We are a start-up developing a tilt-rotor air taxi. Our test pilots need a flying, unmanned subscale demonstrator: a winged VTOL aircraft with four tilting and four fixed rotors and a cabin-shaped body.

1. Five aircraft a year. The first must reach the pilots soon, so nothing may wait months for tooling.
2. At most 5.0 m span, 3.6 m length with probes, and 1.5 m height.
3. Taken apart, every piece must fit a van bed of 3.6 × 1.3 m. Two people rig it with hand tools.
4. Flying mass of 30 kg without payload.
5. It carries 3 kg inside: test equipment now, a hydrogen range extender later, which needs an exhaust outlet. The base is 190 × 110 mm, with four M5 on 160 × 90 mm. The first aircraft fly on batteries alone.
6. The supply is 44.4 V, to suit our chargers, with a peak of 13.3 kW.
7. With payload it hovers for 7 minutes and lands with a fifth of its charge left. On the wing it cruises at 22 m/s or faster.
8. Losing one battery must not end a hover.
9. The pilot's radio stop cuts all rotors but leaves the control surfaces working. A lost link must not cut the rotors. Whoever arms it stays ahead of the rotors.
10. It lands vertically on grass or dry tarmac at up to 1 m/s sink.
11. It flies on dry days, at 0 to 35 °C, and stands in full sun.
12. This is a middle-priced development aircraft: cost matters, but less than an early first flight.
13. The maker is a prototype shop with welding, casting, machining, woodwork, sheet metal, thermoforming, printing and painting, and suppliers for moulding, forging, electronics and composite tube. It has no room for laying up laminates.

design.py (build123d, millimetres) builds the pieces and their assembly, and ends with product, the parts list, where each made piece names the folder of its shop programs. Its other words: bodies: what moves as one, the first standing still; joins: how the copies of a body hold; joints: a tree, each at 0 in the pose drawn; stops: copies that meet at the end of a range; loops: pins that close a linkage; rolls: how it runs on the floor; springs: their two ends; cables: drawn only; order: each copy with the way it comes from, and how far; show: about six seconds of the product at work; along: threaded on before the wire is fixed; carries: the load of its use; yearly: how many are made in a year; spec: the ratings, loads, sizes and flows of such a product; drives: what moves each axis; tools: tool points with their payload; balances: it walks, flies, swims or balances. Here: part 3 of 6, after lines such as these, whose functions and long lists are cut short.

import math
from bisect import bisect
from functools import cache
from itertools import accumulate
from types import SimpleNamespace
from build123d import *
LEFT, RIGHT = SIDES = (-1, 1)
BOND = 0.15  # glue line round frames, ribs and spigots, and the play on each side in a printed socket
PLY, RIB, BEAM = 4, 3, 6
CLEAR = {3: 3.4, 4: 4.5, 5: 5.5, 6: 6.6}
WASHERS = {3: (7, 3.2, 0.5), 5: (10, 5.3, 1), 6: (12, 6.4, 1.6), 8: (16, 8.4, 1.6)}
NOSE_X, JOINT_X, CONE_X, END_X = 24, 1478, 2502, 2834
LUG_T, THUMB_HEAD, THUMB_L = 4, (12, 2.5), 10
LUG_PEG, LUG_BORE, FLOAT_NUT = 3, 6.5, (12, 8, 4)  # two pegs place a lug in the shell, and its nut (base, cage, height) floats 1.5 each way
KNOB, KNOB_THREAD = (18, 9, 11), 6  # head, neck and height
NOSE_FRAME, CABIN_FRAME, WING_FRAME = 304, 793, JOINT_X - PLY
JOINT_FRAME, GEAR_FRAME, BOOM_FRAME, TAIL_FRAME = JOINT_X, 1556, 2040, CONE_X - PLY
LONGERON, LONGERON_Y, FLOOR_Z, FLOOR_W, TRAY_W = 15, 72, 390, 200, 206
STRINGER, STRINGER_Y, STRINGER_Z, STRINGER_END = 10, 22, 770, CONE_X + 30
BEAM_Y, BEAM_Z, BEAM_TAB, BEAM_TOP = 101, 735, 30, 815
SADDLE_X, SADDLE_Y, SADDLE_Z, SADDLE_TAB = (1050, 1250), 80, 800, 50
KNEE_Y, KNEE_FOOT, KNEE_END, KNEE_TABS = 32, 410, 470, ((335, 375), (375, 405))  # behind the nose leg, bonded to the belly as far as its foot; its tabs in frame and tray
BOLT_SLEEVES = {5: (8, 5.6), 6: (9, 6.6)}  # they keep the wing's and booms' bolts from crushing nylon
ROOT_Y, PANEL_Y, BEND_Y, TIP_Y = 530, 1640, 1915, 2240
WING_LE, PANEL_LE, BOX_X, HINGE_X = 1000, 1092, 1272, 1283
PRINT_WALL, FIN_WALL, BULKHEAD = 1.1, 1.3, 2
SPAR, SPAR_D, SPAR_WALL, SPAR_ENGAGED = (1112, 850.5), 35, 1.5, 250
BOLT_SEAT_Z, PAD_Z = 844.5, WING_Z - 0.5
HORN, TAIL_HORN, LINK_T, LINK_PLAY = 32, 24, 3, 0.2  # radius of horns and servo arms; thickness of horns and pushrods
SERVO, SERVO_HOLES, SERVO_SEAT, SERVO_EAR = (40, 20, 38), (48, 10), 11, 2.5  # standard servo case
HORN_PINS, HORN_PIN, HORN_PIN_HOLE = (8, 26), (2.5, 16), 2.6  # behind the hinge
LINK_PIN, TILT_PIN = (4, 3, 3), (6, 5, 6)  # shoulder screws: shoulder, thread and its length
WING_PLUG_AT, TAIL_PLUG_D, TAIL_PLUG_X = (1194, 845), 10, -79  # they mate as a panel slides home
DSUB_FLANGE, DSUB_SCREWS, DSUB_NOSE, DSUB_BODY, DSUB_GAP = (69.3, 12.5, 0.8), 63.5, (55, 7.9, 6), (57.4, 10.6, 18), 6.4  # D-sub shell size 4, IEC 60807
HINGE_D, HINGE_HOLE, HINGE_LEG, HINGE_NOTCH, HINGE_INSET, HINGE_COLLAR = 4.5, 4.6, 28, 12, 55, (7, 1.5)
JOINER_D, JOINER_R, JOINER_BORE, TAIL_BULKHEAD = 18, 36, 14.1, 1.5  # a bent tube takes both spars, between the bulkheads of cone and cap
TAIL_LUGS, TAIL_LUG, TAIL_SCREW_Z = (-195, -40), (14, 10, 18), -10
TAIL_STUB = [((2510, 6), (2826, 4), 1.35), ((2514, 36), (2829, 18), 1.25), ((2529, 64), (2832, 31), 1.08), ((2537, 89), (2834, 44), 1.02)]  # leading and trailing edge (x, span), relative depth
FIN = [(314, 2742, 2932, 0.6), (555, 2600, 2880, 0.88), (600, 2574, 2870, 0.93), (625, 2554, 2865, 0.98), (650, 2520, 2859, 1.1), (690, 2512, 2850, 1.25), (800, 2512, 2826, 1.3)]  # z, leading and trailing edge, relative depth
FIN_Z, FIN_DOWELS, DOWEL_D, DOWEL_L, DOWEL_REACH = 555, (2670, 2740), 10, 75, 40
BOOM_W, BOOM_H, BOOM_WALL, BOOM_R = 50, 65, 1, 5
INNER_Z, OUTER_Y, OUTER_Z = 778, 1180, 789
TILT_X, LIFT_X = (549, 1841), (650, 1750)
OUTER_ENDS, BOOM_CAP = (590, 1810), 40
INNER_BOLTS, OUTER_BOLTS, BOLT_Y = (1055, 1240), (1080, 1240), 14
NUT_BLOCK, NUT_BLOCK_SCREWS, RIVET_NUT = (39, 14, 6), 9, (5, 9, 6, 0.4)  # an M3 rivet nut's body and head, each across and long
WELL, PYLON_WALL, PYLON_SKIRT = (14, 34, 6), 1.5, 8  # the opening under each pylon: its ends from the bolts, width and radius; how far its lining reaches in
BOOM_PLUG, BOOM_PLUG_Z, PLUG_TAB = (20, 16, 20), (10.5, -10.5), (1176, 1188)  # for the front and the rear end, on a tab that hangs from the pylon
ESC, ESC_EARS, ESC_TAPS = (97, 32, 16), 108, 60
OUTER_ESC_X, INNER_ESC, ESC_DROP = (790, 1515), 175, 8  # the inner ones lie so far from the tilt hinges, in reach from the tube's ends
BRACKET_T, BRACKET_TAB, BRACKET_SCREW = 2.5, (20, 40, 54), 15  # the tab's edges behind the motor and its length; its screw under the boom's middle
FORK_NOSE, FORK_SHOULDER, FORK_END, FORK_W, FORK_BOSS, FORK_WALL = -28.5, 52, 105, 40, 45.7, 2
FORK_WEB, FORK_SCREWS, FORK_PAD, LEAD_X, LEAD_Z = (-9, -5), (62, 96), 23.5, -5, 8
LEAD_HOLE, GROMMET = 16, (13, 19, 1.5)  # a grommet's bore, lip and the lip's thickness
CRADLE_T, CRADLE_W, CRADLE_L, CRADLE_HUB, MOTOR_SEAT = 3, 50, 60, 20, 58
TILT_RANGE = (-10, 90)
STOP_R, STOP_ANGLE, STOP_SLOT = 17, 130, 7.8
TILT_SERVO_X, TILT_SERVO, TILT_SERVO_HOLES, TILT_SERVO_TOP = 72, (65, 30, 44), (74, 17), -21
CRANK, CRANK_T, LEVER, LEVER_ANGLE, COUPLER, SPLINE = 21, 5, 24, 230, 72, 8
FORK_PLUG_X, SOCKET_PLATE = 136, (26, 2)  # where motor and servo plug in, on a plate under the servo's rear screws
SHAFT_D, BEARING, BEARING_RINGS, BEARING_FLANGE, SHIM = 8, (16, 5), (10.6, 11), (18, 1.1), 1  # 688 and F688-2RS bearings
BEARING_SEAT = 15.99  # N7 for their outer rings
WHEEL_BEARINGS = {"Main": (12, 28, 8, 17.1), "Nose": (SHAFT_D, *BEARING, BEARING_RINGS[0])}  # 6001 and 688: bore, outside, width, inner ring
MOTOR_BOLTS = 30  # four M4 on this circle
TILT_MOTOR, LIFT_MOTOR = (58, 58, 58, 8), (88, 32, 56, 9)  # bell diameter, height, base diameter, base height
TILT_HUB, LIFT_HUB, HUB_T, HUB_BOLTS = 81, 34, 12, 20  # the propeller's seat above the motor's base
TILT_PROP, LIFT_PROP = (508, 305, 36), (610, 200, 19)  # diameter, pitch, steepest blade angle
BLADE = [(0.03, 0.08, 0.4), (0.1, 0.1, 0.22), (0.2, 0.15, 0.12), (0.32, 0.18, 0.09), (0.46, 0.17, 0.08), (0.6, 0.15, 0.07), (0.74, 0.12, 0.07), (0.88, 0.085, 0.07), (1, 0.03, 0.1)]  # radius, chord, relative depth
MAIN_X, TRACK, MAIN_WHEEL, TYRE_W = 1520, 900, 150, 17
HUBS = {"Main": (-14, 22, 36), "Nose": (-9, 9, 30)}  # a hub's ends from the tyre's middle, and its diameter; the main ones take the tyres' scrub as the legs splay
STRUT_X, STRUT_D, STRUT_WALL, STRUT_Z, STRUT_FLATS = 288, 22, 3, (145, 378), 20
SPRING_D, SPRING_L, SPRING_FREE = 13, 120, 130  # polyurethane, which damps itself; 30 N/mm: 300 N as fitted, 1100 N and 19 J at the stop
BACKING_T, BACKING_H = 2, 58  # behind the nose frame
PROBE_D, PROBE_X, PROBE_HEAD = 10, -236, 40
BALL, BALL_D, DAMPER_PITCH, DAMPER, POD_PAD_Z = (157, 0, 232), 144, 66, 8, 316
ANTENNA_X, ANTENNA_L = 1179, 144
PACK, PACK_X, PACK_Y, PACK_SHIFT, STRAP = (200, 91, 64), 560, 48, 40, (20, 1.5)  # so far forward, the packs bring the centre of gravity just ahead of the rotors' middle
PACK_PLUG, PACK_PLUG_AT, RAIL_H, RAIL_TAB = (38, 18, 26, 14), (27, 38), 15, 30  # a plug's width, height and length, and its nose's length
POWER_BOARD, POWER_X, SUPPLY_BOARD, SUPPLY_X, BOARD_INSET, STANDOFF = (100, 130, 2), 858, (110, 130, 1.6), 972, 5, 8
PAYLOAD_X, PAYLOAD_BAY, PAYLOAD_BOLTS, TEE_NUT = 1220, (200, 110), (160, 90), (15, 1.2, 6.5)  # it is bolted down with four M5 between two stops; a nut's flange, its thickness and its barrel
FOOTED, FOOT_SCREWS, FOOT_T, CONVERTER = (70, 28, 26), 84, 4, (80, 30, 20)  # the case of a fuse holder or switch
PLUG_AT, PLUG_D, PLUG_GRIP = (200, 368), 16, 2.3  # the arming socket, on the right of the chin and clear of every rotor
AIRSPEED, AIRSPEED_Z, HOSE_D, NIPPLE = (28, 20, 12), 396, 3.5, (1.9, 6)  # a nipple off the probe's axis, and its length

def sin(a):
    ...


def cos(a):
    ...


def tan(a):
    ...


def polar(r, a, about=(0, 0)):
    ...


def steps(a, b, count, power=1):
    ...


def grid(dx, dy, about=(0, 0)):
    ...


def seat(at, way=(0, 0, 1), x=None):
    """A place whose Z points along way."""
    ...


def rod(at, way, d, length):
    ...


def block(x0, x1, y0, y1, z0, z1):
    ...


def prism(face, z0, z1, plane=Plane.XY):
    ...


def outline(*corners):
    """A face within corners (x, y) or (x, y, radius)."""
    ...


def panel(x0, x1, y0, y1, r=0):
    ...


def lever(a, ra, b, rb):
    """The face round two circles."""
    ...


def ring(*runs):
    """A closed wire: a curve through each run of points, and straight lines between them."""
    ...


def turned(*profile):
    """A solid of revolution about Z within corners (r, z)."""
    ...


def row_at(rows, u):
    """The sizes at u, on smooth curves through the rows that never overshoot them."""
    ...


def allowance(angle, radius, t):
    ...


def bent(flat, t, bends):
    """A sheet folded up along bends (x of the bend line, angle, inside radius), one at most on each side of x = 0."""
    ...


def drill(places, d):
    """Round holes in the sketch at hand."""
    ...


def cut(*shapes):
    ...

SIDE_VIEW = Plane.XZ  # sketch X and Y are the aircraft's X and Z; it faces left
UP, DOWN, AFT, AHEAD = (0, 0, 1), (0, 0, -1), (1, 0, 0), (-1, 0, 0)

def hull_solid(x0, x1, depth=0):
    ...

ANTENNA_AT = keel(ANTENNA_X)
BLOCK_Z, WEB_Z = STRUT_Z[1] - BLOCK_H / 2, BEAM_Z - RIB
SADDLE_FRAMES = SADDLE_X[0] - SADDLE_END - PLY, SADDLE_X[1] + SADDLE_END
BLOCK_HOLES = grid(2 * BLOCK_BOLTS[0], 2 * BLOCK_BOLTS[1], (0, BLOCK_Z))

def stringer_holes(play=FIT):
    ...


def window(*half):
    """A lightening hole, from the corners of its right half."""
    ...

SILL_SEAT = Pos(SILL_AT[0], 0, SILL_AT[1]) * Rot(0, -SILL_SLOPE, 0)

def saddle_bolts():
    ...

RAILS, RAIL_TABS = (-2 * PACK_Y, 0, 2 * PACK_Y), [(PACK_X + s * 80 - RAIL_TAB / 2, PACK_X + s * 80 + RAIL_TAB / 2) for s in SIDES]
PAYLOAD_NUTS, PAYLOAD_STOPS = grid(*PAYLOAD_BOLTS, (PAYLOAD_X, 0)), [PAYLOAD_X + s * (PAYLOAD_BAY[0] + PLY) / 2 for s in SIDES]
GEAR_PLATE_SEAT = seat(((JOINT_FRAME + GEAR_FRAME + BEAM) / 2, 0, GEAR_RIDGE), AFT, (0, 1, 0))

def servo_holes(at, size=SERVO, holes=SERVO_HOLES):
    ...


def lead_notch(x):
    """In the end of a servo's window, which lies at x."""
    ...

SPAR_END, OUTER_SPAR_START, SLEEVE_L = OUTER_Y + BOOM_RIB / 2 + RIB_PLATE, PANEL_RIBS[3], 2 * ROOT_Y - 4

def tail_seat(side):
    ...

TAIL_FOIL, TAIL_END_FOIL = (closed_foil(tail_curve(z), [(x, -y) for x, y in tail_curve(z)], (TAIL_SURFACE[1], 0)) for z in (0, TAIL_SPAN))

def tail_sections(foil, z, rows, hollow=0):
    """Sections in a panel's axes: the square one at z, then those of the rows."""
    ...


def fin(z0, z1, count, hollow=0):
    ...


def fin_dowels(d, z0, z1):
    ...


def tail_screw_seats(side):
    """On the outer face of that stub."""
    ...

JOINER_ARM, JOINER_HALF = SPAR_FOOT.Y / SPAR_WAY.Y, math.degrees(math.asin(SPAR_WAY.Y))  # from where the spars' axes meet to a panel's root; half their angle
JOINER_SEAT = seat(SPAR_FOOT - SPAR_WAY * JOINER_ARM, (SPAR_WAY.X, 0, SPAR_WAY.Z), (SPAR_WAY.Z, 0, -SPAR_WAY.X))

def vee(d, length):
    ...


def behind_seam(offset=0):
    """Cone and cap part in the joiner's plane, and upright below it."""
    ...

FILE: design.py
@cache
def tail_end():
    """The end of the fuselage with the roots of both panels and the fin."""
    w, t, reach = TAIL_LUG
    stub, room = (Solid.make_loft(tail_sections(TAIL_FOIL, z, TAIL_STUB[::-1], wall)) for z, wall in ((0, 0), (-BULKHEAD, PRINT_WALL + 0.3)))
    solid, bores = fin_dowels(DOWEL_D + 4, FIN_Z, FIN_Z + DOWEL_REACH), fin_dowels(DOWEL_D + 2 * BOND, FIN_Z, FIN_Z + DOWEL_REACH - 2)
    solid += [block(x - 1, x + 1, -30, 30, FIN_Z, FIN_Z + DOWEL_REACH) for x in FIN_DOWELS]
    solid += [block(CONE_X, STRINGER_END + 2, -70, 70, STRINGER_Z - STRINGER / 2 - 2, STRINGER_Z + STRINGER / 2 + 2).cut(block(0, 3000, -12, 12, 0, 1000))]
    bores += [prism(f, CONE_X - 1, STRINGER_END, Plane.YZ) for f in stringer_holes(BOND)] + [prism(window((22, 668, 18), (40, 750, 16)), CONE_X - 1, CONE_X + 3, Plane.YZ)]
    way_through = prism(window((16, 708, 12), (28, 768, 14)), CONE_X, END_X, Plane.YZ)
    solid += [behind_seam(-TAIL_BULKHEAD).cut(behind_seam(TAIL_BULKHEAD), way_through), JOINER_SEAT * vee(JOINER_D + 4, JOINER_ARM)]
    bores += [JOINER_SEAT * vee(JOINER_D + 2 * BOND, JOINER_ARM + 1)]
    for side in SIDES:
        place = tail_seat(side)
        solid += [place * block(x - w / 2 - 2, x + w / 2 + 2, -20, 20, -reach - 3, 0) for x in TAIL_LUGS]
        bores += [place * block(x - w / 2 - BOND, x + w / 2 + BOND, -t / 2 - BOND, t / 2 + BOND, -reach - 1, 1) for x in TAIL_LUGS]
        bores += [place * rod((TAIL_PLUG_X, 0, 1), DOWN, TAIL_PLUG_D + 2 * BOND, 5)]
        bores += [p * turned((0, -3), (1.6, -3), (1.6, 0), (3.2, 0), (3.2, 12), (0, 12)) for p in tail_screw_seats(side)]
    rooms = [fin(FIN_Z + BULKHEAD, 740, 10, PRINT_WALL + 0.3), *[tail_seat(side) * room for side in SIDES]]
    with BuildPart() as cone:
        add(hull_solid(CONE_X, END_X))
        for root in (fin(FIN_Z, FIN[-1][0], 13), *[tail_seat(side) * stub for side in SIDES]):
            add(root)
        cavity = hull_solid(CONE_X + BULKHEAD, END_X - 20, PRINT_WALL + 0.5)
        for more in rooms:
            cavity = cavity.fuse(more)
        cut(cavity.cut(*solid))
        cut(*bores)
    return cone.part


def make_tail_cone():
    with BuildPart() as cone:
        add(tail_end())
        cut(behind_seam())
    return cone.part


def make_tail_cap():
    with BuildPart() as cap:
        add(tail_end())
        add(behind_seam(), mode=Mode.INTERSECT)
    return cap.part


# ---------------------------------------------------------------- Booms: origin on the centre line, at the X of the aircraft's nose

INNER_ENDS, INNER_ESC_X = ((TILT_X[0] + u, TILT_X[1] - u) for u in (FORK_SHOULDER, INNER_ESC))
MOTOR_HOLES = [polar(MOTOR_BOLTS / 2, a) for a in (45, 135, 225, 315)]
INNER_PATTERN, OUTER_PATTERN = ([(x, s * BOLT_Y) for x in bolts for s in SIDES] for bolts in (INNER_BOLTS, OUTER_BOLTS))

def well(bolts, margin=0):
    """It runs nearly from nut block to nut block, so that each is in sight, under a finger, while it is screwed on."""
    end, width, r = WELL
    return panel(bolts[0] + end - margin, bolts[1] - end + margin, -width / 2 - margin, width / 2 + margin, r + margin)


def block_screws(bolts):
    return [(x, s * NUT_BLOCK_SCREWS / 2) for x in bolts for s in SIDES]


def boom(ends, bolts, holes):
    """Box tube with an opening under its pylon, and holes (place, direction, diameter) in single walls."""
    with BuildPart() as tube:
        with BuildSketch(Plane.YZ.offset(ends[0])):
            RectangleRounded(BOOM_W, BOOM_H, BOOM_R)
            RectangleRounded(BOOM_W - 2 * BOOM_WALL, BOOM_H - 2 * BOOM_WALL, BOOM_R - BOOM_WALL, mode=Mode.SUBTRACT)
        extrude(amount=ends[1] - ends[0])
        cut(prism(well(bolts), 0, BOOM_H), *[rod(at, way, d, 3) for at, way, d in holes])
    return tube.part


def top_holes(points, d, side=1):
    return [((x, y, side * BOOM_H / 2), (0, 0, -side), d) for x, y in points]


def inner_boom_holes():
    forks = [(x + s * u, 0) for x, s in zip(TILT_X, (1, -1)) for u in FORK_SCREWS]
    escs = [(x + s * ESC_TAPS / 2, 0) for x in INNER_ESC_X for s in SIDES]
    return (top_holes(INNER_PATTERN, CLEAR[5]) + top_holes(block_screws(INNER_BOLTS), CLEAR[3]) + top_holes(forks, CLEAR[4])
            + top_holes(forks, CLEAR[4], -1) + top_holes(escs, CLEAR[3], -1))


def crank_notches():
    """In the right wall at both ends, seen from the left."""
    return [Pos(x, 0) * Rot(0, 0, turn) * panel(FORK_SHOULDER - 20, TILT_SERVO_X + 29, -27, 16, 6) for x, turn in zip(TILT_X, (0, 180))]


@cache
def make_inner_boom():
    with BuildPart() as tube:
        add(boom(INNER_ENDS, INNER_BOLTS, inner_boom_holes()))
        cut(*[prism(notch, -BOOM_W, 2 - BOOM_W / 2, SIDE_VIEW) for notch in crank_notches()])
    return tube.part


ESC_LEAD = 85  # from a controller's middle to the hole for its supply


def outer_boom_holes(side):
    motors = [(x + u, v) for x in LIFT_X for u, v in MOTOR_HOLES]
    wall = [(x + s * ESC_EARS / 2, -ESC_DROP, RIVET_NUT[0]) for x in OUTER_ESC_X for s in SIDES] + [(x + sum(BRACKET_TAB[:2]) / 2, -BRACKET_SCREW, RIVET_NUT[0]) for x in LIFT_X]
    wall += [(x + s * ESC_LEAD, -ESC_DROP, LEAD_HOLE) for x, s in zip(OUTER_ESC_X, (1, -1))]
    return (top_holes(OUTER_PATTERN, CLEAR[5]) + top_holes(block_screws(OUTER_BOLTS), CLEAR[3]) + top_holes(motors, CLEAR[4]) + top_holes(motors, 9, -1)
            + [((x, side * BOOM_W / 2, z), (0, -side, 0), d) for x, z, d in wall])


def make_outer_boom(side):
    return boom(OUTER_ENDS, OUTER_BOLTS, outer_boom_holes(side))


@cache
def make_boom_cap():
    def section(z, f, wall=0):
        w, h = BOOM_W * f - 2 * wall, BOOM_H * f - 2 * wall
        return Pos(0, 0, z) * panel(-w / 2, w / 2, -h / 2, h / 2, w * (BOOM_R / BOOM_W + (0.45 - BOOM_R / BOOM_W) * (z / BOOM_CAP) ** 0.7)).outer_wire()

    turns = steps(0, 80, 8)
    with BuildPart() as cap:
        add(Solid.make_loft([section(BOOM_CAP * sin(a), cos(a)) for a in turns]))
        with BuildSketch():  # spigot
            RectangleRounded(BOOM_W - 2 * (BOOM_WALL + BOND), BOOM_H - 2 * (BOOM_WALL + BOND), BOOM_R - BOOM_WALL)
        extrude(amount=-12)
        chamfer(cap.edges().group_by(Axis.Z)[0], 0.6)
        cut(Solid.make_loft([section((BOOM_CAP - 2) * sin(a), cos(a), 1.5) for a in turns[:-1]]) & block(-50, 50, -50, 50, 2, BOOM_CAP))
        cut(prism(Face(section(0, 1, 2.6)), -12, 2))
    return cap.part


def pylon(bolts, pattern, height):
    """A hollow fairing. Its skirt lines the boom's opening; from it hangs a tab with both sockets, which a lowered boom leaves in the open."""
    def plan(inset=0):
        front, back, y = bolts[0] - 28 + inset, BOX_X - 2 - inset, 20 - inset
        return outline((front, -y, 19 - inset), (back, -y, 12 - inset), (back, y, 12 - inset), (front, y, 19 - inset))

    (w, h, _), levels = BOOM_PLUG, [z - BOOM_H / 2 for z in BOOM_PLUG_Z]
    with BuildPart() as fairing:
        with BuildSketch():
            add(plan())
        extrude(amount=height)
        cut(prism(plan(PYLON_WALL), PYLON_WALL, height))
        with BuildSketch():
            with Locations(*pattern):
                Circle(BOLT_SLEEVES[5][0] / 2 + 1.8)
        extrude(amount=height)
        add(prism(well(bolts, -BOND), -PYLON_SKIRT, 0))
        cut(prism(well(bolts, -BOND - PYLON_WALL), -PYLON_SKIRT, height))
        with BuildSketch(Plane.YZ.offset(PLUG_TAB[0])):
            add([panel(-w / 2 - 2, w / 2 + 2, levels[1] - h / 2 - 2, 0, 2), panel(BOND - WELL[1] / 2, WELL[1] / 2 - BOND, -PYLON_SKIRT, 0)])
            cut(*[panel(-w / 2 - BOND, w / 2 + BOND, z - h / 2 - BOND, z + h / 2 + BOND) for z in levels], panel(-w / 2, w / 2, levels[0] + h / 2 + 2, -PYLON_SKIRT))
        extrude(amount=PLUG_TAB[1] - PLUG_TAB[0])
        with BuildSketch():
            with Locations(*pattern):
                Circle(BOLT_SLEEVES[5][0] / 2 + BOND)
            with Locations(*[(x, 0) for x in bolts]):
                SlotOverall(NUT_BLOCK_SCREWS + 6.5, 6.5, rotation=90)
        extrude(amount=height, mode=Mode.SUBTRACT)
    return fairing.part


@cache
def make_inner_pylon():
    return pylon(INNER_BOLTS, INNER_PATTERN, PAD_Z - INNER_Z - BOOM_H / 2)


@cache
def make_outer_pylon():
    return pylon(OUTER_BOLTS, OUTER_PATTERN, PAD_Z - OUTER_Z - BOOM_H / 2)


@cache
def make_nut_block():
    """Under a boom's top wall, for two of its bolts. It goes in through the opening, and two screws keep it there."""
    with BuildPart() as bar:
        with BuildSketch():
            SlotOverall(*NUT_BLOCK[:2], rotation=90)
            drill([(0, s * BOLT_Y) for s in SIDES], 5)
            drill(block_screws([0]), 3)
        extrude(amount=NUT_BLOCK[2])
    return bar.part


BRACKET_START = BOOM_W / 2 + RIVET_NUT[3] - BOOM_R
BRACKET_BEND = allowance(90, BOOM_R, BRACKET_T)
BRACKET_BENDS = [(BRACKET_START + BRACKET_BEND / 2, 90, BOOM_R)]


def bracket_flat(side):
    """Upside down: X points outboard, Y along the boom."""
    def span(a, b):
        return sorted((side * a, side * b))

    end = BRACKET_START + BRACKET_BEND + BRACKET_TAB[2]
    with BuildSketch() as flat:
        add(panel(BOOM_R - BOOM_W / 2, BRACKET_START - 1, *span(-34, BRACKET_TAB[1]), 4))
        add(panel(0, end, *span(*BRACKET_TAB[:2]), 3))
        drill(MOTOR_HOLES, CLEAR[4])
        drill([(BRACKET_START + BRACKET_BEND + BOOM_H / 2 - BOOM_R + BRACKET_SCREW, side * sum(BRACKET_TAB[:2]) / 2)], CLEAR[3])
    return flat.sketch


@cache
def make_lift_bracket(side):
    with BuildPart() as bracket:
        add(bent(bracket_flat(side), BRACKET_T, BRACKET_BENDS))
    return bracket.part


# ---------------------------------------------------------------- Tilt unit

STOP_AT, STOP_TAP, LEVER_AT = polar(STOP_R, STOP_ANGLE), 13, polar(LEVER, LEVER_ANGLE)
TILT_SERVO_MIDDLE = TILT_SERVO_X + TILT_SERVO[1] / 2 - TILT_SERVO[0] / 2, 0
TILT_SERVO_SCREWS = grid(*TILT_SERVO_HOLES, TILT_SERVO_MIDDLE)
PLUG_H = BOOM_H - 2 * (BOOM_WALL + BOND)
CHEEK_Z = CRADLE_W / 2 + CRADLE_T


def crank_angle():
    """The crank's direction with the rotor upright."""
    dx, dy = LEVER_AT[0] - TILT_SERVO_X, LEVER_AT[1]
    reach = math.hypot(dx, dy)
    return math.degrees(math.atan2(dy, dx) + math.acos((CRANK ** 2 + reach ** 2 - COUPLER ** 2) / (2 * CRANK * reach)))


CRANK_AT = polar(CRANK, crank_angle(), (TILT_SERVO_X, 0))


def fork_profile(shoulder=True):
    plug = [(FORK_SHOULDER, BOOM_H / 2), (FORK_SHOULDER, PLUG_H / 2), (FORK_END - 2, PLUG_H / 2)] if shoulder else [(FORK_END - 5, BOOM_H / 2)]
    half = [(FORK_NOSE, BOOM_H / 2, 12), *plug, (FORK_END, PLUG_H / 2 - 0.7)]
    return outline(*half, *[(c[0], -c[1], *c[2:]) for c in half[::-1]])


def fork_boss():
    return lever((0, 0), BEARING[0] / 2 + 4, STOP_AT, 4.5)


def fork_pocket(pads):
    """Open toward the boom; with pads, the rim is thick round the screws."""
    rim = PLUG_H / 2 - FORK_WALL
    half = [(FORK_NOSE + FORK_WALL, rim, 10)]
    if pads:
        half += [(FORK_SCREWS[0] - 10, rim, 6), (FORK_SCREWS[0] - 5, FORK_PAD, 3), (FORK_SCREWS[0] + 5, FORK_PAD, 3), (FORK_SCREWS[0] + 10, rim, 6),
                 (FORK_SCREWS[1] - 10, rim, 6), (FORK_SCREWS[1] - 5, FORK_PAD, 3)]
    half += [(FORK_END + 12, FORK_PAD if pads else rim)]
    return outline(*half, *[(c[0], -c[1], *c[2:]) for c in half[::-1]])


def fork_window():
    window = Pos(*TILT_SERVO_MIDDLE) * panel(-TILT_SERVO[0] / 2 - 0.3, TILT_SERVO[0] / 2 + 0.3, -TILT_SERVO[1] / 2 - 0.3, TILT_SERVO[1] / 2 + 0.3, 3.5)
    return (window + lead_notch(TILT_SERVO_X + TILT_SERVO[1] / 2)).faces()[0]


@cache
def make_tilt_fork():
    with BuildPart() as fork:
        with BuildSketch():
            add(fork_profile())
        extrude(amount=FORK_W / 2, both=True)
        cut(prism(fork_pocket(True), FORK_WEB[1], FORK_W), prism(fork_pocket(False), -FORK_W, FORK_WEB[0]))
        with BuildSketch():
            add(fork_boss())
        extrude(amount=FORK_BOSS / 2, both=True)
        with BuildSketch():
            add(fork_window())
            Circle(BEARING_SEAT / 2)
            with Locations(*TILT_SERVO_SCREWS):
                Circle(1.5)
        extrude(amount=FORK_BOSS, both=True, mode=Mode.SUBTRACT)
        chamfer(fork.edges().filter_by(GeomType.CIRCLE).filter_by(lambda e: abs(e.radius - BEARING_SEAT / 2) < 0.01), 0.3)
        cut(rod((*STOP_AT, FORK_BOSS / 2), DOWN, 4, STOP_TAP), rod((LEAD_X, BOOM_H / 2, LEAD_Z), (0, -1, 0), LEAD_HOLE, 5))
        cut(*[rod((x, s * BOOM_H / 2, 0), (0, -s, 0), 4, 12) for x in FORK_SCREWS for s in SIDES])
    return fork.part


SOCKET_PLATE_Z = FORK_WEB[0] - SERVO_EAR - SOCKET_PLATE[1]
REAR_SERVO_SCREWS = TILT_SERVO_SCREWS[2:]


@cache
def make_socket_plate():
    half = SOCKET_PLATE[0] / 2
    with BuildPart() as plate:
        with BuildSketch():
            add(panel(TILT_SERVO_X + TILT_SERVO[1] / 2 + 0.3, FORK_PLUG_X - SOCKET_FLANGE, -half, half, 2))
            drill(REAR_SERVO_SCREWS, CLEAR[3])
            drill([(FORK_END, 0)], 14)
        extrude(amount=SOCKET_PLATE[1])
    return plate.part


CRADLE_START = CRADLE_W / 2 - CRADLE_T
CRADLE_BEND = allowance(90, CRADLE_T, CRADLE_T)
CRADLE_BENDS = {s: [(s * (CRADLE_START + CRADLE_BEND / 2), 90, CRADLE_T)] for s in SIDES}
CRADLE_SEAT = seat((0, MOTOR_SEAT, 0), (0, -1, 0), (0, 0, 1))  # the motor's face in the unit's axes
LEVER_SIDE, STOP_SIDE = SIDES  # the cradle is two angles that the motor's base joins


def cheek_flat(side):
    hinge = CRADLE_START + CRADLE_BEND + MOTOR_SEAT - 2 * CRADLE_T

    def on_cheek(x, y):
        return side * (hinge - y), -x

    half = [(side * 0.25, CRADLE_L / 2, 1), (side * (hinge - 42), CRADLE_L / 2, 20), (side * (hinge + CRADLE_HUB), CRADLE_HUB - 2, CRADLE_HUB - 5)]
    ends = [STOP_ANGLE - t + s for t, s in zip(TILT_RANGE, SIDES)]  # a degree short, as the slot is wider than the screw's head
    with BuildSketch() as flat:
        add(outline(*half, *[(c[0], -c[1], c[2]) for c in half[::-1]]))
        if side == LEVER_SIDE:
            add(lever(on_cheek(0, 0), 14, on_cheek(*LEVER_AT), 7))
        else:
            SlotArc(Edge.make_three_point_arc(*[on_cheek(*polar(STOP_R, a)) for a in (ends[0], sum(ends) / 2, ends[1])]), STOP_SLOT, mode=Mode.SUBTRACT)
        drill(MOTOR_HOLES, CLEAR[4])
        drill([(0, 0)], 14)
    return flat.sketch


@cache
def make_tilt_cheek(side):
    with BuildPart() as cheek:
        add(bent(cheek_flat(side), CRADLE_T, CRADLE_BENDS[side]))
        cut(*[CRADLE_SEAT.inverse() * hole for hole in (rod((0, 0, -CHEEK_Z), UP, SHAFT_D, 2 * CHEEK_Z), rod((*LEVER_AT, -CHEEK_Z), UP, TILT_PIN[1], CRADLE_T))])
    return cheek.part


def spline_points(d):
    return [polar(d / 2 - 0.6 * (k % 2), 15 * k) for k in range(24)]


@cache
def make_tilt_crank():
    with BuildPart() as crank:
        with BuildSketch():
            add(lever((0, 0), 8.5, (CRANK, 0), 5.5))
            cut(outline(*spline_points(SPLINE)))
            drill([(CRANK, 0)], TILT_PIN[1])
        extrude(amount=CRANK_T)
    return crank.part


# ---------------------------------------------------------------- Bought units

@cache
def make_motor_base(size):
    _, height, base_d, base_h = size
    with BuildPart() as base:
        add(turned((6.5, 0), (base_d / 2 - 3, 0), (base_d / 2, 3), (base_d / 2, base_h), (10, base_h), (10, height - 5), (8, height - 5), (8, height - 10), (7, height - 10), (7, 7), (8, 7), (8, 2), (6.5, 2)))
        with BuildSketch():
            with Locations(*MOTOR_HOLES):
                Circle(2)
            with PolarLocations(base_d / 2 - 8, 4):
                SlotOverall(14, 6, rotation=90)
        extrude(amount=base_h, mode=Mode.SUBTRACT)
    return base.part


@cache
def make_motor_stator(size):
    """Twelve wound teeth."""
    d, height, _, base_h = size
    r = d / 2 - 4.5
    with BuildPart() as stator:
        with BuildSketch(Plane.XY.offset(base_h + 2)):
            Circle(r * 0.55)
            add([Rot(0, 0, 30 * k) * outline(*[(r * x, r * y) for x, y in ((0.5, -0.1), (0.97, -0.22), (0.97, 0.22), (0.5, 0.1))]) for k in range(12)])
            drill([(0, 0)], 20)
        extrude(amount=height - base_h - 7)
    return stator.part


@cache
def make_motor_bearing():
    with BuildPart() as bearing:
        with BuildSketch():
            Circle(BEARING[0] / 2)
            drill([(0, 0)], SHAFT_D)
        extrude(amount=BEARING[1])
    return bearing.part


@cache
def make_motor_bell(size, hub):
    """Bell, magnets and shaft, with the propeller's seat: an M8 stud on the tilting motors, a pilot and four M3 on the lift motors."""
    d, height, _, base_h = size
    r, shaft = d / 2, SHAFT_D / 2 - 0.02
    top = [(11, height), (11, hub), (4, hub), (4, hub + 38), (2.5, hub + 41), (0, hub + 41)] if size == TILT_MOTOR else [(15, height), (15, hub), (5, hub), (5, hub + 6), (0, hub + 6)]
    with BuildPart() as bell:
        add(turned((0, 0.8), (5.2, 0.8), (5.2, 1.9), (shaft, 1.9), (shaft, height - 4.9), (5.2, height - 4.9), (5.2, height - 3), (r - 1.5, height - 3), (r - 1.5, base_h + 0.6), (r, base_h + 0.6),
                   (r, height - 2), (r - 2, height), *top))
        with BuildSketch(Plane.XY.offset(base_h + 2)):
            with PolarLocations(r - 2.6, 14):
                Rectangle(2.6, r / 4)
        extrude(amount=height - base_h - 7)
        with BuildSketch(Plane.XY.offset(height)):
            with PolarLocations(r * 0.65, 6):
                Circle(r * 0.19)
        extrude(amount=-3, mode=Mode.SUBTRACT)
        if size == LIFT_MOTOR:
            cut(*[rod((*p, hub), DOWN, 3, 7) for p in HUB_HOLES])
    return bell.part


HUB_HOLES = [polar(HUB_BOLTS / 2, a) for a in (0, 90, 180, 270)]


@cache
def make_propeller(size, hand):
    """hand 1 gives thrust along +Z when it turns anticlockwise about it."""
    r, sections = size[0] / 2, []
    for at in steps(BLADE[0][0], 1, 17):
        chord, depth = row_at(BLADE, at)
        angle = min(math.degrees(math.atan(size[1] / (2 * math.pi * at * r))), size[2] * sin(min(450 * at, 90)))
        place = Pos(at * r, 0, HUB_T / 2) * Rot(hand * angle, 0, 0)
        sections.append(place * ring(*[[(0, s * chord * r / 2 * cos(a), s * (0.2 + chord * r * depth / 2 * sin(a))) for a in steps(0, 180, 7)] for s in SIDES]))
    blade = Solid.make_loft(sections)
    with BuildPart() as prop:
        with BuildSketch():
            Circle(15)
        extrude(amount=HUB_T)
        add([blade, blade.rotate(Axis.Z, 180)])
        with BuildSketch():
            Circle(4.02 if size == TILT_PROP else 5.02)
            if size == LIFT_PROP:
                with Locations(*HUB_HOLES):
                    Circle(1.6)
        extrude(amount=HUB_T, mode=Mode.SUBTRACT)
    return prop.part


@cache
def make_clamp_plate():
    with BuildPart() as plate:
        with BuildSketch():
            Circle(14)
            drill(HUB_HOLES, 3.2)
        extrude(amount=2)
    return plate.part


@cache
def make_speed_controller():
    length, width, height = ESC
    with BuildPart() as esc:
        with BuildSketch():
            RectangleRounded(length, width, 3)
        extrude(amount=height)
        with BuildSketch():
            SlotOverall(ESC_EARS + 10, 10)
            drill([(s * ESC_EARS / 2, 0) for s in SIDES], 3.2)
        extrude(amount=2)
        with BuildSketch(Plane.XY.offset(height)):
            with GridLocations(9, 0, 9, 1):
                Rectangle(5, width + 2)
        extrude(amount=-4, mode=Mode.SUBTRACT)
        cut(*[rod((s * ESC_TAPS / 2, 0, 0), UP, 3, 7) for s in SIDES])
    return esc.part


@cache
def make_servo_case(size, holes, flange, hole_d):
    """Origin on the output's axis in the case's top face; the case's long end points to -X."""
    middle = (size[1] / 2 - size[0] / 2, 0)
    with BuildPart() as case:
        with BuildSketch():
            with Locations(middle):
                RectangleRounded(*size[:2], size[1] / 8)
        extrude(amount=-size[2])
        with BuildSketch(Plane.XY.offset(-flange)):
            with Locations(middle):
                RectangleRounded(holes[0] + 6.5, size[1], 1.5)
            drill(servo_holes((0, 0), size, holes), hole_d)
        extrude(amount=SERVO_EAR)
        cut(turned((0, -6), (6, -6), (6, -3), (4.03, -3), (4.03, 0), (0, 0)))
    return case.part


def servo_journal():
    return turned((0, -5.9), (5.9, -5.9), (5.9, -3.05), (4, -3.05), (4, 1), (0, 1))


@cache
def make_servo_arm(radius):
    with BuildPart() as arm:
        add(servo_journal())
        with BuildSketch(Plane.XY.offset(1)):
            add(lever((0, 0), 6, (radius, 0), 4))
            drill([(radius, 0)], 3)
        extrude(amount=LINK_T)
    return arm.part


TILT_SPLINE_Z = CHEEK_Z + TILT_SERVO_TOP - CRANK_T  # from the case's top to the crank


@cache
def make_tilt_servo_shaft():
    with BuildPart() as shaft:
        add([servo_journal(), rod((0, 0, 0), UP, SPLINE, TILT_SPLINE_Z)])
        add(prism(outline(*spline_points(SPLINE - 0.04)), TILT_SPLINE_Z, TILT_SPLINE_Z + CRANK_T - 0.3))
        cut(rod((0, 0, TILT_SPLINE_Z + CRANK_T), DOWN, 5, 10))
    return shaft.part


@cache
def make_hinge_leg(spar=None):
    """A hinge point. The moving leg points to +X; the fixed one has the fork and pin, and a collar that seats on the spar's face at x = spar."""
    with BuildPart() as leg:
        if spar is None:
            add([rod((0, 0, -1), UP, 6, 2), block(0, 5, -1.5, 1.5, -1, 1), rod((4, 0, 0), AFT, HINGE_D, HINGE_LEG - 4)])
            cut(rod((0, 0, -2), UP, 1.7, 4))
        else:
            add([rod((0, 0, -2.2), UP, 5, 4.4), block(-6, 0, -1.5, 1.5, -2.2, 2.2), rod((-5, 0, 0), AHEAD, HINGE_D, HINGE_LEG - 5), rod((spar, 0, 0), AFT, *HINGE_COLLAR)])
            cut(turned((0.8, -1.1), (4.8, -1.1), (4.8, 1.1), (0.8, 1.1)))
    return leg.part


@cache
def make_wheel(kind, d):
    """A rim on three double spokes, or on a pierced disc if it is small, with seats for two bearings."""
    (near, far, hub), (_, outside, width, _) = HUBS[kind], WHEEL_BEARINGS[kind]
    rim, r = d / 2 - (9 if d == MAIN_WHEEL else 16), outside / 2 - 0.005
    with BuildPart() as wheel:
        with BuildSketch():
            Circle(rim)
            if d == MAIN_WHEEL:
                drill([(0, 0)], 2 * rim - 14)
            else:
                drill([polar(rim - 11, 72 * k) for k in range(5)], 10)
        extrude(amount=TYRE_W / 2 - 1.5, both=True)
        if d == MAIN_WHEEL:
            with BuildSketch():
                add([lever(polar(hub / 2 - 2, a + 18 * s), 3, polar(rim - 4, a + 7 * s), 3) for a in (30, 150, 270) for s in SIDES])
            extrude(amount=TYRE_W / 2 - 2, both=True)
        add(rod((0, 0, near), UP, hub, far - near))
        cut(turned((0, near), (r, near), (r, near + width), (r - 1, near + width), (r - 1, far - width), (r, far - width), (r, far), (0, far)))
    return wheel.part


@cache
def make_tyre(d):
    rim, w = d / 2 - (9 if d == MAIN_WHEEL else 16), TYRE_W / 2
    with BuildPart() as tyre:
        add(turned((rim, -w), (d / 2, -w, 7), (d / 2, w, 7), (rim, w)))
    return tyre.part


POD_FLANGE_Z = POD_PAD_Z - DAMPER - BALL[2]  # the camera's parts have their origin in the ball's centre


def make_gimbal_base():
    with BuildPart() as base:
        with BuildSketch(Plane.XY.offset(POD_FLANGE_Z)):
            RectangleRounded(DAMPER_PITCH + 10, DAMPER_PITCH + 10, 5)
            drill(grid(DAMPER_PITCH, DAMPER_PITCH), 3.2)
        extrude(amount=-2)
        add(rod((0, 0, POD_FLANGE_Z), UP, 54, 10))
        cut(turned((0, POD_FLANGE_Z - 2), (10.05, POD_FLANGE_Z - 2), (10.05, POD_FLANGE_Z + 2), (16, POD_FLANGE_Z + 2), (16, POD_FLANGE_Z + 6), (0, POD_FLANGE_Z + 6)))
    return base.part


def make_gimbal_yoke():
    r, top, half = BALL_D / 2, POD_FLANGE_Z - 2.2, 44
    with BuildPart() as yoke:
        add(turned((0, 30), (52, 30), (49, top - 12, 3), (38, top - 10, 2), (38, top), (10, top), (10, top + 4.3), (15.9, top + 4.3), (15.9, top + 8), (0, top + 8)))
        Sphere(r, rotation=(90, 0, 0))
        cut(Solid.make_sphere(r + 0.4, Plane.XZ) & block(-r - 5, r + 5, -half, half, -r - 5, r - 2), rod((0, -half - 8, 0), (0, 1, 0), 20.1, 2 * half + 16))
    return yoke.part


def make_camera_ball():
    r, half = BALL_D / 2 - 3, 43.6
    with BuildPart() as ball:
        Sphere(r, rotation=(90, 0, 0))
        add(block(-r, r, -half, half, -r, r), mode=Mode.INTERSECT)
        add(rod((0, -half - 8, 0), (0, 1, 0), 20, 2 * half + 16))
        cut(rod((10 - r, 0, 0), AHEAD, 50, 20))
    return ball.part


def make_camera_lens():
    with BuildPart() as lens:
        add(rod((13 - BALL_D / 2, 0, 0), AHEAD, 50, 3))
    return lens.part


def make_nose_spring():
    """As fitted: what it loses in length it gains in girth, and at the stop it still clears the strut's bore."""
    with BuildPart() as spring:
        with BuildSketch():
            Circle(SPRING_D / 2 * math.sqrt(SPRING_FREE / SPRING_L))
        extrude(amount=SPRING_L)
    return spring.part


@cache
def make_damper():
    with BuildPart() as bobbin:
        add([rod((0, 0, 0), UP, 8, DAMPER), rod((0, 0, -7), UP, 3, DAMPER + 11.5)])
    return bobbin.part


GROMMET_WALLS = {"Boom grommet": BOOM_WALL, "Fork grommet": FORK_WALL + BOOM_WALL + BOND}


@cache
def make_grommet(name):
    """The wall's outer face lies at z = 0."""
    bore, lip, t, neck, wall = GROMMET[0] / 2, GROMMET[1] / 2, GROMMET[2], LEAD_HOLE / 2, GROMMET_WALLS[name]
    with BuildPart() as grommet:
        add(turned((bore, t, 0.7), (bore, -wall - t, 0.7), (lip - 0.7, -wall - t), (lip, -wall), (neck, -wall), (neck, 0), (lip, 0), (lip, t, 1)))
    return grommet.part


def make_antenna():
    with BuildPart() as antenna:
        add([rod((0, 0, -31), UP, 12, 30), rod((0, 0, -3), UP, 20, 6)])
        cut(Pos(-ANTENNA_AT) * hull_solid(ANTENNA_X - 30, ANTENNA_X + 30, -0.1))
        add(rod((0, 0, -2), UP, 7.5, 14))
        add(seat((0, 0, -25), AFT) * turned((0, 0), (5.5, 0), (5.5, ANTENNA_L, 4), (0, ANTENNA_L)))
    return antenna.part


PROBE_SPIGOT, STANDOFF_STUD, TAIL_PLUG_L = PROBE_HEAD + 15, 10, {True: 10, False: 12}


def make_pitot_head():
    with BuildPart() as head:
        add(turned((1, 0), (4, 0, 2.5), (4, PROBE_HEAD - 4), (5, PROBE_HEAD), (3.95, PROBE_HEAD), (3.95, PROBE_SPIGOT), (0, PROBE_SPIGOT), (0, PROBE_HEAD), (1, PROBE_HEAD)))
        add([rod((0, s * NIPPLE[0], PROBE_SPIGOT), UP, 2.2, NIPPLE[1]) for s in SIDES])
    return head.part


PACK_SOCKET = seat((PACK[0] / 2, *PACK_PLUG_AT), AFT, UP)  # upright, beside the strap


def keyed(width, height):
    """The section of a plug's nose: with two corners cut off, it enters one way only."""
    x, y, key = width / 2, height / 2, 0.3 * height
    return outline((-x, -y), (x - key, -y), (x, key - y), (x, y - key), (x - key, y), (-x, y))


@cache
def make_battery_pack():
    with BuildPart() as pack:
        add(make_box(PACK))
        cut(PACK_SOCKET * prism(keyed(PACK_PLUG[0] - 4, PACK_PLUG[1] - 4), -PACK_PLUG[3] - 1, 0))
    return pack.part


def keyed_plug(width, height, length, nose):
    """The nose points to -Z."""
    with BuildPart() as plug:
        with BuildSketch():
            RectangleRounded(width, height, 2)
        extrude(amount=length)
        with BuildSketch():
            add(keyed(width - 4, height - 4))
        extrude(amount=-nose)
        chamfer(plug.edges().group_by(Axis.Z)[0], 0.6)
    return plug.part


@cache
def make_battery_plug():
    return keyed_plug(*PACK_PLUG)


BOOM_PLUG_NOSE, SOCKET_FLANGE = 10, 1.5


@cache
def make_boom_plug():
    return keyed_plug(*BOOM_PLUG, BOOM_PLUG_NOSE)


@cache
def make_boom_socket():
    w, h, length = BOOM_PLUG
    with BuildPart() as housing:
        with BuildSketch():
            Rectangle(w, h)
        extrude(amount=-length)
        with BuildSketch():
            RectangleRounded(w + 4, h + 4, 1)
        extrude(amount=-SOCKET_FLANGE)
        cut(prism(keyed(w - 4, h - 4), -BOOM_PLUG_NOSE - 1, 0))
    return housing.part


@cache
def make_wing_connector(male):
    """A D-sub whose flange lies on z = 0. The plug's shell goes over the socket's; the contacts are left off."""
    def shell(margin):
        x, y = DSUB_NOSE[0] / 2 + margin, DSUB_NOSE[1] / 2 + margin
        return outline((-x + 2 * y * tan(10), -y, 2.4 + margin), (x - 2 * y * tan(10), -y, 2.4 + margin), (x, y, 2.4 + margin), (-x, y, 2.4 + margin))

    face = DSUB_FLANGE[2]
    with BuildPart() as half:
        with BuildSketch():
            RectangleRounded(*DSUB_FLANGE[:2], 1)
            drill([(s * DSUB_SCREWS / 2, 0) for s in SIDES], 3.2)
        extrude(amount=face)
        with BuildSketch():
            RectangleRounded(*DSUB_BODY[:2], 2)
        extrude(amount=-DSUB_BODY[2])
        add(prism(shell(0.65 * male), face, face + DSUB_NOSE[2]))
        if male:
            cut(prism(shell(0.2), face, face + DSUB_NOSE[2]))
    return half.part


@cache
def make_tail_connector(male):
    """The mating face lies at z = 0; the body reaches back from it."""
    nose = outline((-2.7, -1.5), (2.7, -1.5), (1.8, 2), (-1.8, 2))
    with BuildPart() as half:
        add(rod((0, 0, -BOND), DOWN, TAIL_PLUG_D, TAIL_PLUG_L[male] - BOND))
        if male:
            add(prism(nose, -BOND, 7))
        else:
            cut(prism(Face(nose.outer_wire().offset_2d(2 * BOND)), -8, 0))
    return half.part


@cache
def make_standoff():
    with BuildPart() as post:
        with BuildSketch():
            RegularPolygon(2.75, 6, major_radius=False)
        extrude(amount=STANDOFF)
        add(rod((0, 0, 0), DOWN, 3, STANDOFF_STUD))
        cut(rod((0, 0, STANDOFF), DOWN, 3, STANDOFF - 2))
    return post.part


@cache
def make_box(size):
    """A cased unit that stands on z = 0."""
    with BuildPart() as unit:
        with BuildSketch():
            RectangleRounded(*size[:2], 3)
        extrude(amount=size[2])
    return unit.part


@cache
def make_strap():
    with BuildPart() as strap:
        with BuildSketch(SIDE_VIEW):
            add(panel(-PACK[0] / 2 - 0.1 - STRAP[1], PACK[0] / 2 + 0.1 + STRAP[1], -PLY - STRAP[1], PACK[2] + STRAP[1], STRAP[1]))
            cut(panel(-PACK[0] / 2 - 0.1, PACK[0] / 2 + 0.1, -PLY, PACK[2]))
        extrude(amount=STRAP[0] / 2, both=True)
    return strap.part


@cache
def make_footed_case():
    with BuildPart() as case:
        with BuildSketch():
            SlotOverall(FOOT_SCREWS + 14, 14)
            drill([(s * FOOT_SCREWS / 2, 0) for s in SIDES], 3.2)
        extrude(amount=FOOT_T)
        add(make_box(FOOTED))
    return case.part


SOCKET_L, KEY_D, KEY_REACH, KEY_PITCH, PLUG_PITCH = 18, 12, 7, 1, 1.5  # an M12 connector, IEC 61076-2-101, in an M16 housing


def make_arming_socket():
    with BuildPart() as socket:
        add(turned((0, -SOCKET_L), (PLUG_D / 2, -SOCKET_L), (PLUG_D / 2, 0), (11, 0), (11, 2.5), (KEY_D / 2, 2.5), (KEY_D / 2, -KEY_REACH - 1), (0, -KEY_REACH - 1)))
    return socket.part


def make_socket_nut():
    with BuildPart() as nut:
        with BuildSketch():
            RegularPolygon(9.5, 6, major_radius=False)
            drill([(0, 0)], PLUG_D)
        extrude(amount=3)
    return nut.part


def make_arming_plug():
    with BuildPart() as plug:
        add(turned((0, -KEY_REACH), (KEY_D / 2, -KEY_REACH), (KEY_D / 2, 2.5), (8, 2.5), (8, 8, 2), (0, 8)))
        add(prism(panel(-7, 7, 6, 18, 4), -2, 2, Plane.XZ))
    return plug.part


def make_gnss_antenna():
    with BuildPart() as puck:
        add(turned((0, 0), (30, 0), (30, 16, 6), (0, 16)))
    return puck.part


@cache
def make_tube(d, bore, length):
    with BuildPart() as tube:
        with BuildSketch():
            Circle(d / 2)
            drill([(0, 0)], bore)
        extrude(amount=length)
    return tube.part


@cache
def make_wing_spar():
    with BuildPart() as tube:
        add(make_tube(SPAR_D, SPAR_D - 2 * SPAR_WALL, SPAR_END - ROOT_Y + SPAR_ENGAGED))
        chamfer(tube.edges().group_by(Axis.Z)[0].sort_by(SortBy.RADIUS)[-1], 1)
    return tube.part


@cache
def make_square_tube(size, length):
    with BuildPart() as tube:
        with BuildSketch():
            Rectangle(size, size)
            Rectangle(size - 2, size - 2, mode=Mode.SUBTRACT)
        extrude(amount=length)
    return tube.part


# ---------------------------------------------------------------- Standard parts

def socket(af, top, depth):
    return prism(outline(*[polar(af / 2 / cos(30), 60 * k) for k in range(6)]), top - depth, top + 1)


def shank(d, length):
    return [(0, -length), (0.38 * d, -length), (d / 2, 0.12 * d - length), (d / 2, 0)]


@cache
def make_cap_screw(d, length):
    head, key = {3: (5.5, 2.5), 4: (7, 3), 5: (8.5, 4), 6: (10, 5)}[d]
    with BuildPart() as screw:
        add(turned(*shank(d, length), (head / 2, 0), (head / 2, 0.9 * d), (0.45 * head, d), (0, d)))
        cut(socket(key, d, 0.55 * d))
    return screw.part


@cache
def make_button_screw(d, length):
    r, h = 0.95 * d, 0.55 * d
    with BuildPart() as screw:
        add(turned(*shank(d, length), (r, 0), (r, 0.15 * h), (0.88 * r, 0.55 * h, 0.4 * d), (0.42 * r, h), (0, h)))
        cut(socket({3: 2, 4: 2.5, 5: 3}[d], h, 0.6 * h))
    return screw.part


@cache
def make_thumb_screw():
    """DIN 653; its knurl and the retainer that keeps it in the windscreen are left off."""
    r, h = THUMB_HEAD[0] / 2, THUMB_HEAD[1]
    with BuildPart() as screw:
        add(turned(*shank(3, THUMB_L), (r, 0, 0.3), (r, h, 0.8), (0, h)))
    return screw.part


@cache
def make_pull_knob():
    head, neck, height = KNOB[0] / 2, KNOB[1] / 2, KNOB[2]
    with BuildPart() as knob:
        add(turned((1.5, 0), (neck, 0), (neck, height / 2, 2), (head, height / 2, 1.5), (head, height, 3.5), (0, height), (0, KNOB_THREAD), (1.5, KNOB_THREAD)))
    return knob.part


@cache
def make_tapping_screw(length):
    with BuildPart() as screw:
        add(turned((0, -length), (0.3, -length), (1.45, 2.3 - length), (1.45, 0), (2.75, 0), (2.75, 1.4), (1.8, 2.4), (0, 2.4)))
        cut(block(-1.4, 1.4, -0.35, 0.35, 1.1, 3), block(-0.35, 0.35, -1.4, 1.4, 1.1, 3))
    return screw.part


SHOULDER = LINK_T + 2 * LINK_PLAY


@cache
def make_shoulder_screw(size):
    d, screw_d, length = size
    r, head, top = d / 2 - 0.02, 0.75 * d + 0.5, SHOULDER + d / 2
    with BuildPart() as screw:
        add(turned(*shank(screw_d, length), (r, 0), (r, SHOULDER), (head, SHOULDER), (head, top), (0, top)))
        cut(socket(d / 2, top, 0.4 * d))
    return screw.part


@cache
def make_thin_nut():
    with BuildPart() as nut:
        with BuildSketch():
            RegularPolygon(4, 6, major_radius=False)
            drill([(0, 0)], 5)
        extrude(amount=2.5)
    return nut.part

@cache
def make_dowel_pin():
    r, length = HORN_PIN[0] / 2, HORN_PIN[1]
    with BuildPart() as pin:
        add(turned((0, 0), (r - 0.25, 0), (r, 0.25), (r, length - 0.25), (r - 0.25, length), (0, length)))
    return pin.part


@cache
def make_lock_nut(d):
    af, hexagon, height = {3: (5.5, 2.4, 4), 4: (7, 3.2, 5), 5: (8, 4.7, 6.2), 8: (13, 6.8, 9.2), 12: (18, 10.8, 14.4)}[d]
    with BuildPart() as nut:
        with BuildSketch():
            RegularPolygon(af / 2, 6, major_radius=False)
        extrude(amount=hexagon)
        add(turned((0, hexagon), (0.47 * af, hexagon), (0.4 * af, height), (0, height)))
        cut(rod((0, 0, 0), UP, d, height))
    return nut.part


@cache
def make_tee_nut():
    flange, t, barrel = TEE_NUT
    with BuildPart() as nut:
        add(turned((2.5, -t), (flange / 2, -t), (flange / 2, 0), (barrel / 2, 0), (barrel / 2, PLY - 0.5), (2.5, PLY - 0.5)))
    return nut.part


@cache
def make_float_nut():
    """Its base lies at z = 0. The nut is drawn in the middle of its cage, in one with it."""
    base, cage, height = FLOAT_NUT
    with BuildPart() as nut:
        add(turned((1.5, 0), (base / 2, 0), (base / 2, 0.8), (cage / 2, 0.8), (cage / 2, height, 1), (1.5, height)))
    return nut.part


@cache
def make_rivet_nut():
    """The wall's outer face lies at z = 0. The bulge that is set behind the wall is left off."""
    d, length, head, t = RIVET_NUT
    with BuildPart() as nut:
        add(turned((1.5, -length), (d / 2, -length), (d / 2, 0), (head / 2, 0), (head / 2, t), (1.5, t)))
    return nut.part


@cache
def make_insert():
    with BuildPart() as insert:
        add(turned((1.5, -5), (2, -5), (2, 0), (1.5, 0)))
    return insert.part


def make_inner_ring(kind="Nose"):
    bore, _, width, d = WHEEL_BEARINGS[kind]
    return make_tube(d, bore, width)


def make_hub_outer_ring():
    _, d, width, inner = WHEEL_BEARINGS["Main"]
    return make_tube(d, inner + 0.6, width)


@cache
def make_outer_ring(flanged=False):
    """A flange lies at z = 0."""
    (r, w), (rim, t) = (BEARING[0] / 2, BEARING[1]), (BEARING_FLANGE[0] / 2, BEARING_FLANGE[1])
    with BuildPart() as race:
        add(turned((BEARING_RINGS[1] / 2, 0), *([(rim, 0), (rim, t), (r, t)] if flanged else [(r, 0)]), (r, w), (BEARING_RINGS[1] / 2, w)))
    return race.part


# ---------------------------------------------------------------- Assembly: a bench is the list of steps that builds one group

# Every screw in tapped metal has a nylon locking patch. Joints marked glue are epoxied, unless a comment says otherwise.
PLACES, BODIES = {}, {"airframe": []}
JOINS, JOINTS, LOOPS, STOPS, SPRINGS, DRIVES, WHEELS, ORDER = ([] for _ in range(8))
HAND = {LEFT: "left", RIGHT: "right"}
HERE, FLIP = Pos(0, 0, 0), Rot(180, 0, 0)
SOCKETS = {}  # each boom's two, by its place


def xyz(v):
    return [round(c, 4) + 0 for c in Vector(v)]


def x_of(place):
    return Plane(place).x_dir


def z_of(place):
    return Plane(place).z_dir


def outboard(side):
    return Vector(0, side, 0)


def station(x):
    return Location(Plane.YZ.offset(x))


def across(y, t=0):
    """For a rib t thick with its middle at y."""
    return Location(Plane.XZ.offset(-y - t / 2))


def copy_of(name, place=HERE, body="airframe", glued=()):
    PLACES.setdefault(name, []).append(place)
    copy = f"{name}-{len(PLACES[name])}"
    BODIES.setdefault(body, []).append(copy)
    JOINS.extend([copy, other, "glue"] for other in glued)
    return copy


def step(bench, copies, way=None, travel=20, **more):
    bench.append({"put": copies, **({"from": xyz(way), "travel": travel} if way else {}), **more})


def put(bench, name, place=HERE, way=None, travel=20, body="airframe", glued=(), **more):
    copy = copy_of(name, place, body, glued)
    step(bench, [copy], way, travel, **more)
    return copy


def put_each(bench, name, places, travel=20, body="airframe", glued=()):
    """Each copy comes in along its own axis; those that point the same way share a step."""
    copies = [copy_of(name, place, body, glued) for place in places]
    ways = [tuple(xyz(z_of(place))) for place in places]
    for way in dict.fromkeys(ways):
        step(bench, [c for c, w in zip(copies, ways) if w == way], way, travel)
    return copies


def put_group(bench, name, steps, way=None, travel=20, **more):
    ORDER.append({"group": name, "steps": steps})
    step(bench, ["@" + name], way, travel, **more)


def hinge(name, place, on="airframe", turn=None, **more):
    JOINTS.append({"name": name, "type": "hinge", "on": on, "moves": name, "at": xyz(place.position), "axis": xyz(z_of(place)), **({"range": list(turn)} if turn else {}), **more})


def drive(joint, fixed, moving, rated, peak, speed):
    DRIVES.append({"joint": joint, "by": [fixed, moving], "rated": rated, "peak": peak, "speed": speed, "brake": False})


def close_loop(rod_body, body, place):
    LOOPS.append({"between": [rod_body, body], "at": xyz(place.position), "axis": xyz(z_of(place))})


def bearing(bench, kind, place, way, seat_copy, outer_body, inner_body):
    rings = [copy_of(f"{kind} bearing outer ring", place, outer_body), copy_of(f"{kind} bearing inner ring", place, inner_body)]
    JOINS.append([rings[0], seat_copy, "press"])
    step(bench, rings, way, 10)


def wheel(name, kind, middle, on="airframe"):
    """The wheel on its bearings, as a group."""
    bench, parts = [], [copy_of(f"{kind} wheel", middle, name), copy_of(f"{kind} tyre", middle, name)]
    step(bench, parts)
    (near, far, _), width, size = HUBS[kind], WHEEL_BEARINGS[kind][2], "Hub" if kind == "Main" else "Wheel"
    bearing(bench, size, middle * Pos(0, 0, near), -z_of(middle), parts[0], name, on)
    put_each(bench, f"{size} tube", [middle * Pos(0, 0, near + width)], far - near + 2, on)
    bearing(bench, size, middle * Pos(0, 0, far - width), z_of(middle), parts[0], name, on)
    hinge(name, middle, on)
    WHEELS.append([name, parts[1]])
    return bench


def bolt_on_washers(bench, name, places, d, travel=20):
    put_each(bench, f"Washer M{d}", places, travel)
    put_each(bench, name, [p * Pos(0, 0, WASHERS[d][2]) for p in places], travel)


def bolt_to_floor(name, points, height):
    put_each(ORDER, name, [Pos(*p, DECK + height) for p in points], 25)
    bolt_on_washers(ORDER, "Lock nut M3", [Pos(*p, FLOOR_Z) * FLIP for p in points], 3, 12)


def through_bolt(bench, name, head, grip, nut, body="airframe"):
    bolt = put_each(bench, name, [head], grip + 20, body)[0]
    put_each(bench, f"Lock nut M{nut}", [head * Pos(0, 0, -grip) * FLIP], 20, body)
    return bolt


def build_frame():
    f = SimpleNamespace(cabin=put(ORDER, "Cabin frame", station(CABIN_FRAME)))
    longerons = put_each(ORDER, "Longeron", [seat((NOSE_FRAME, s * LONGERON_Y, FLOOR_Z - LONGERON / 2), AFT, (0, 1, 0)) for s in SIDES], 520, glued=[f.cabin])
    f.tray, f.floor = (put(ORDER, name, Pos(0, 0, FLOOR_Z), UP, glued=longerons) for name in ("Battery tray", "Equipment floor"))
    knees = [put(ORDER, "Nose knee", across(s * KNEE_Y, PLY), DOWN, glued=[f.tray]) for s in SIDES]
    for y in RAILS:
        put(ORDER, "Battery rail", across(y, PLY), UP, glued=[f.tray])
    for x in PAYLOAD_STOPS:
        put(ORDER, "Payload stop", station(x - PLY / 2), UP, glued=[f.floor])
    nuts = [copy_of("Tee nut M5", Pos(*p, FLOOR_Z)) for p in PAYLOAD_NUTS]
    step(ORDER, nuts, DOWN)
    JOINS.extend([nut, f.floor, "press"] for nut in nuts)  # driven in on their prongs
    saddle = []
    plate = put(saddle, "Saddle plate", Pos(0, 0, SADDLE_Z))
    for p in saddle_bolts():
        nut = put(saddle, "Saddle nut", Pos(*p, SADDLE_Z), DOWN, glued=[plate])
        put(saddle, "Saddle washer", Pos(*p, SADDLE_Z + BEAM), UP, glued=[plate, nut])
    ends = [put(saddle, "Saddle frame", station(x), way, glued=[plate]) for x, way in zip(SADDLE_FRAMES, (AHEAD, AFT))]
    beams = [put(saddle, "Saddle beam", across(s * BEAM_Y, BEAM), outboard(s), glued=[plate, f.cabin] + ends) for s in SIDES]
    web = put(saddle, "Saddle web", Pos(0, 0, WEB_Z), DOWN, glued=beams + ends + [f.cabin])
    put_group(ORDER, "saddle", saddle, AFT)
    nose = []
    f.nose = put(nose, "Nose frame", station(NOSE_FRAME), glued=longerons + knees + [f.tray])
    put(nose, "Nose block", Pos(STRUT_X, 0, BLOCK_Z), AHEAD)
    put(nose, "Backing plate", station(NOSE_FRAME + PLY), AFT, glued=[f.nose])
    put_each(nose, "Cap screw M4x12", [seat((NOSE_FRAME + PLY + BACKING_T, *p), AFT) for p in BLOCK_HOLES])
    put_group(ORDER, "nose frame", nose, AHEAD)
    f.wing = put(ORDER, "Wing frame", station(WING_FRAME), AFT, glued=longerons + beams + [web])
    sills = [put(ORDER, "Sill", SILL_SEAT * turn, outboard(s), 30, glued=[f.nose, f.cabin, f.wing]) for s, turn in zip(SIDES, (Pos(0, 0, RIB) * FLIP, HERE))]
    f.sides = {side: [f.nose, f.cabin, f.wing, knee, sill] for side, knee, sill in zip(SIDES, knees, sills)}
    joint = put(ORDER, "Joint frame", station(JOINT_FRAME), AFT, glued=[f.wing])
    gear_plate = put(ORDER, "Gear plate", GEAR_PLATE_SEAT, AFT, glued=[joint])
    gear = put(ORDER, "Gear frame", station(GEAR_FRAME), AFT, glued=[gear_plate])
    f.stringers = put_each(ORDER, "Stringer", [seat((JOINT_FRAME, s * STRINGER_Y, STRINGER_Z), AFT, (0, 1, 0)) for s in SIDES], 100, glued=[joint, gear])
    f.rear = [joint, gear] + [put(ORDER, name, station(x), AFT, STRINGER_END + 10 - x, glued=f.stringers) for name, x in (("Boom frame", BOOM_FRAME), ("Tail frame", TAIL_FRAME))]
    return f
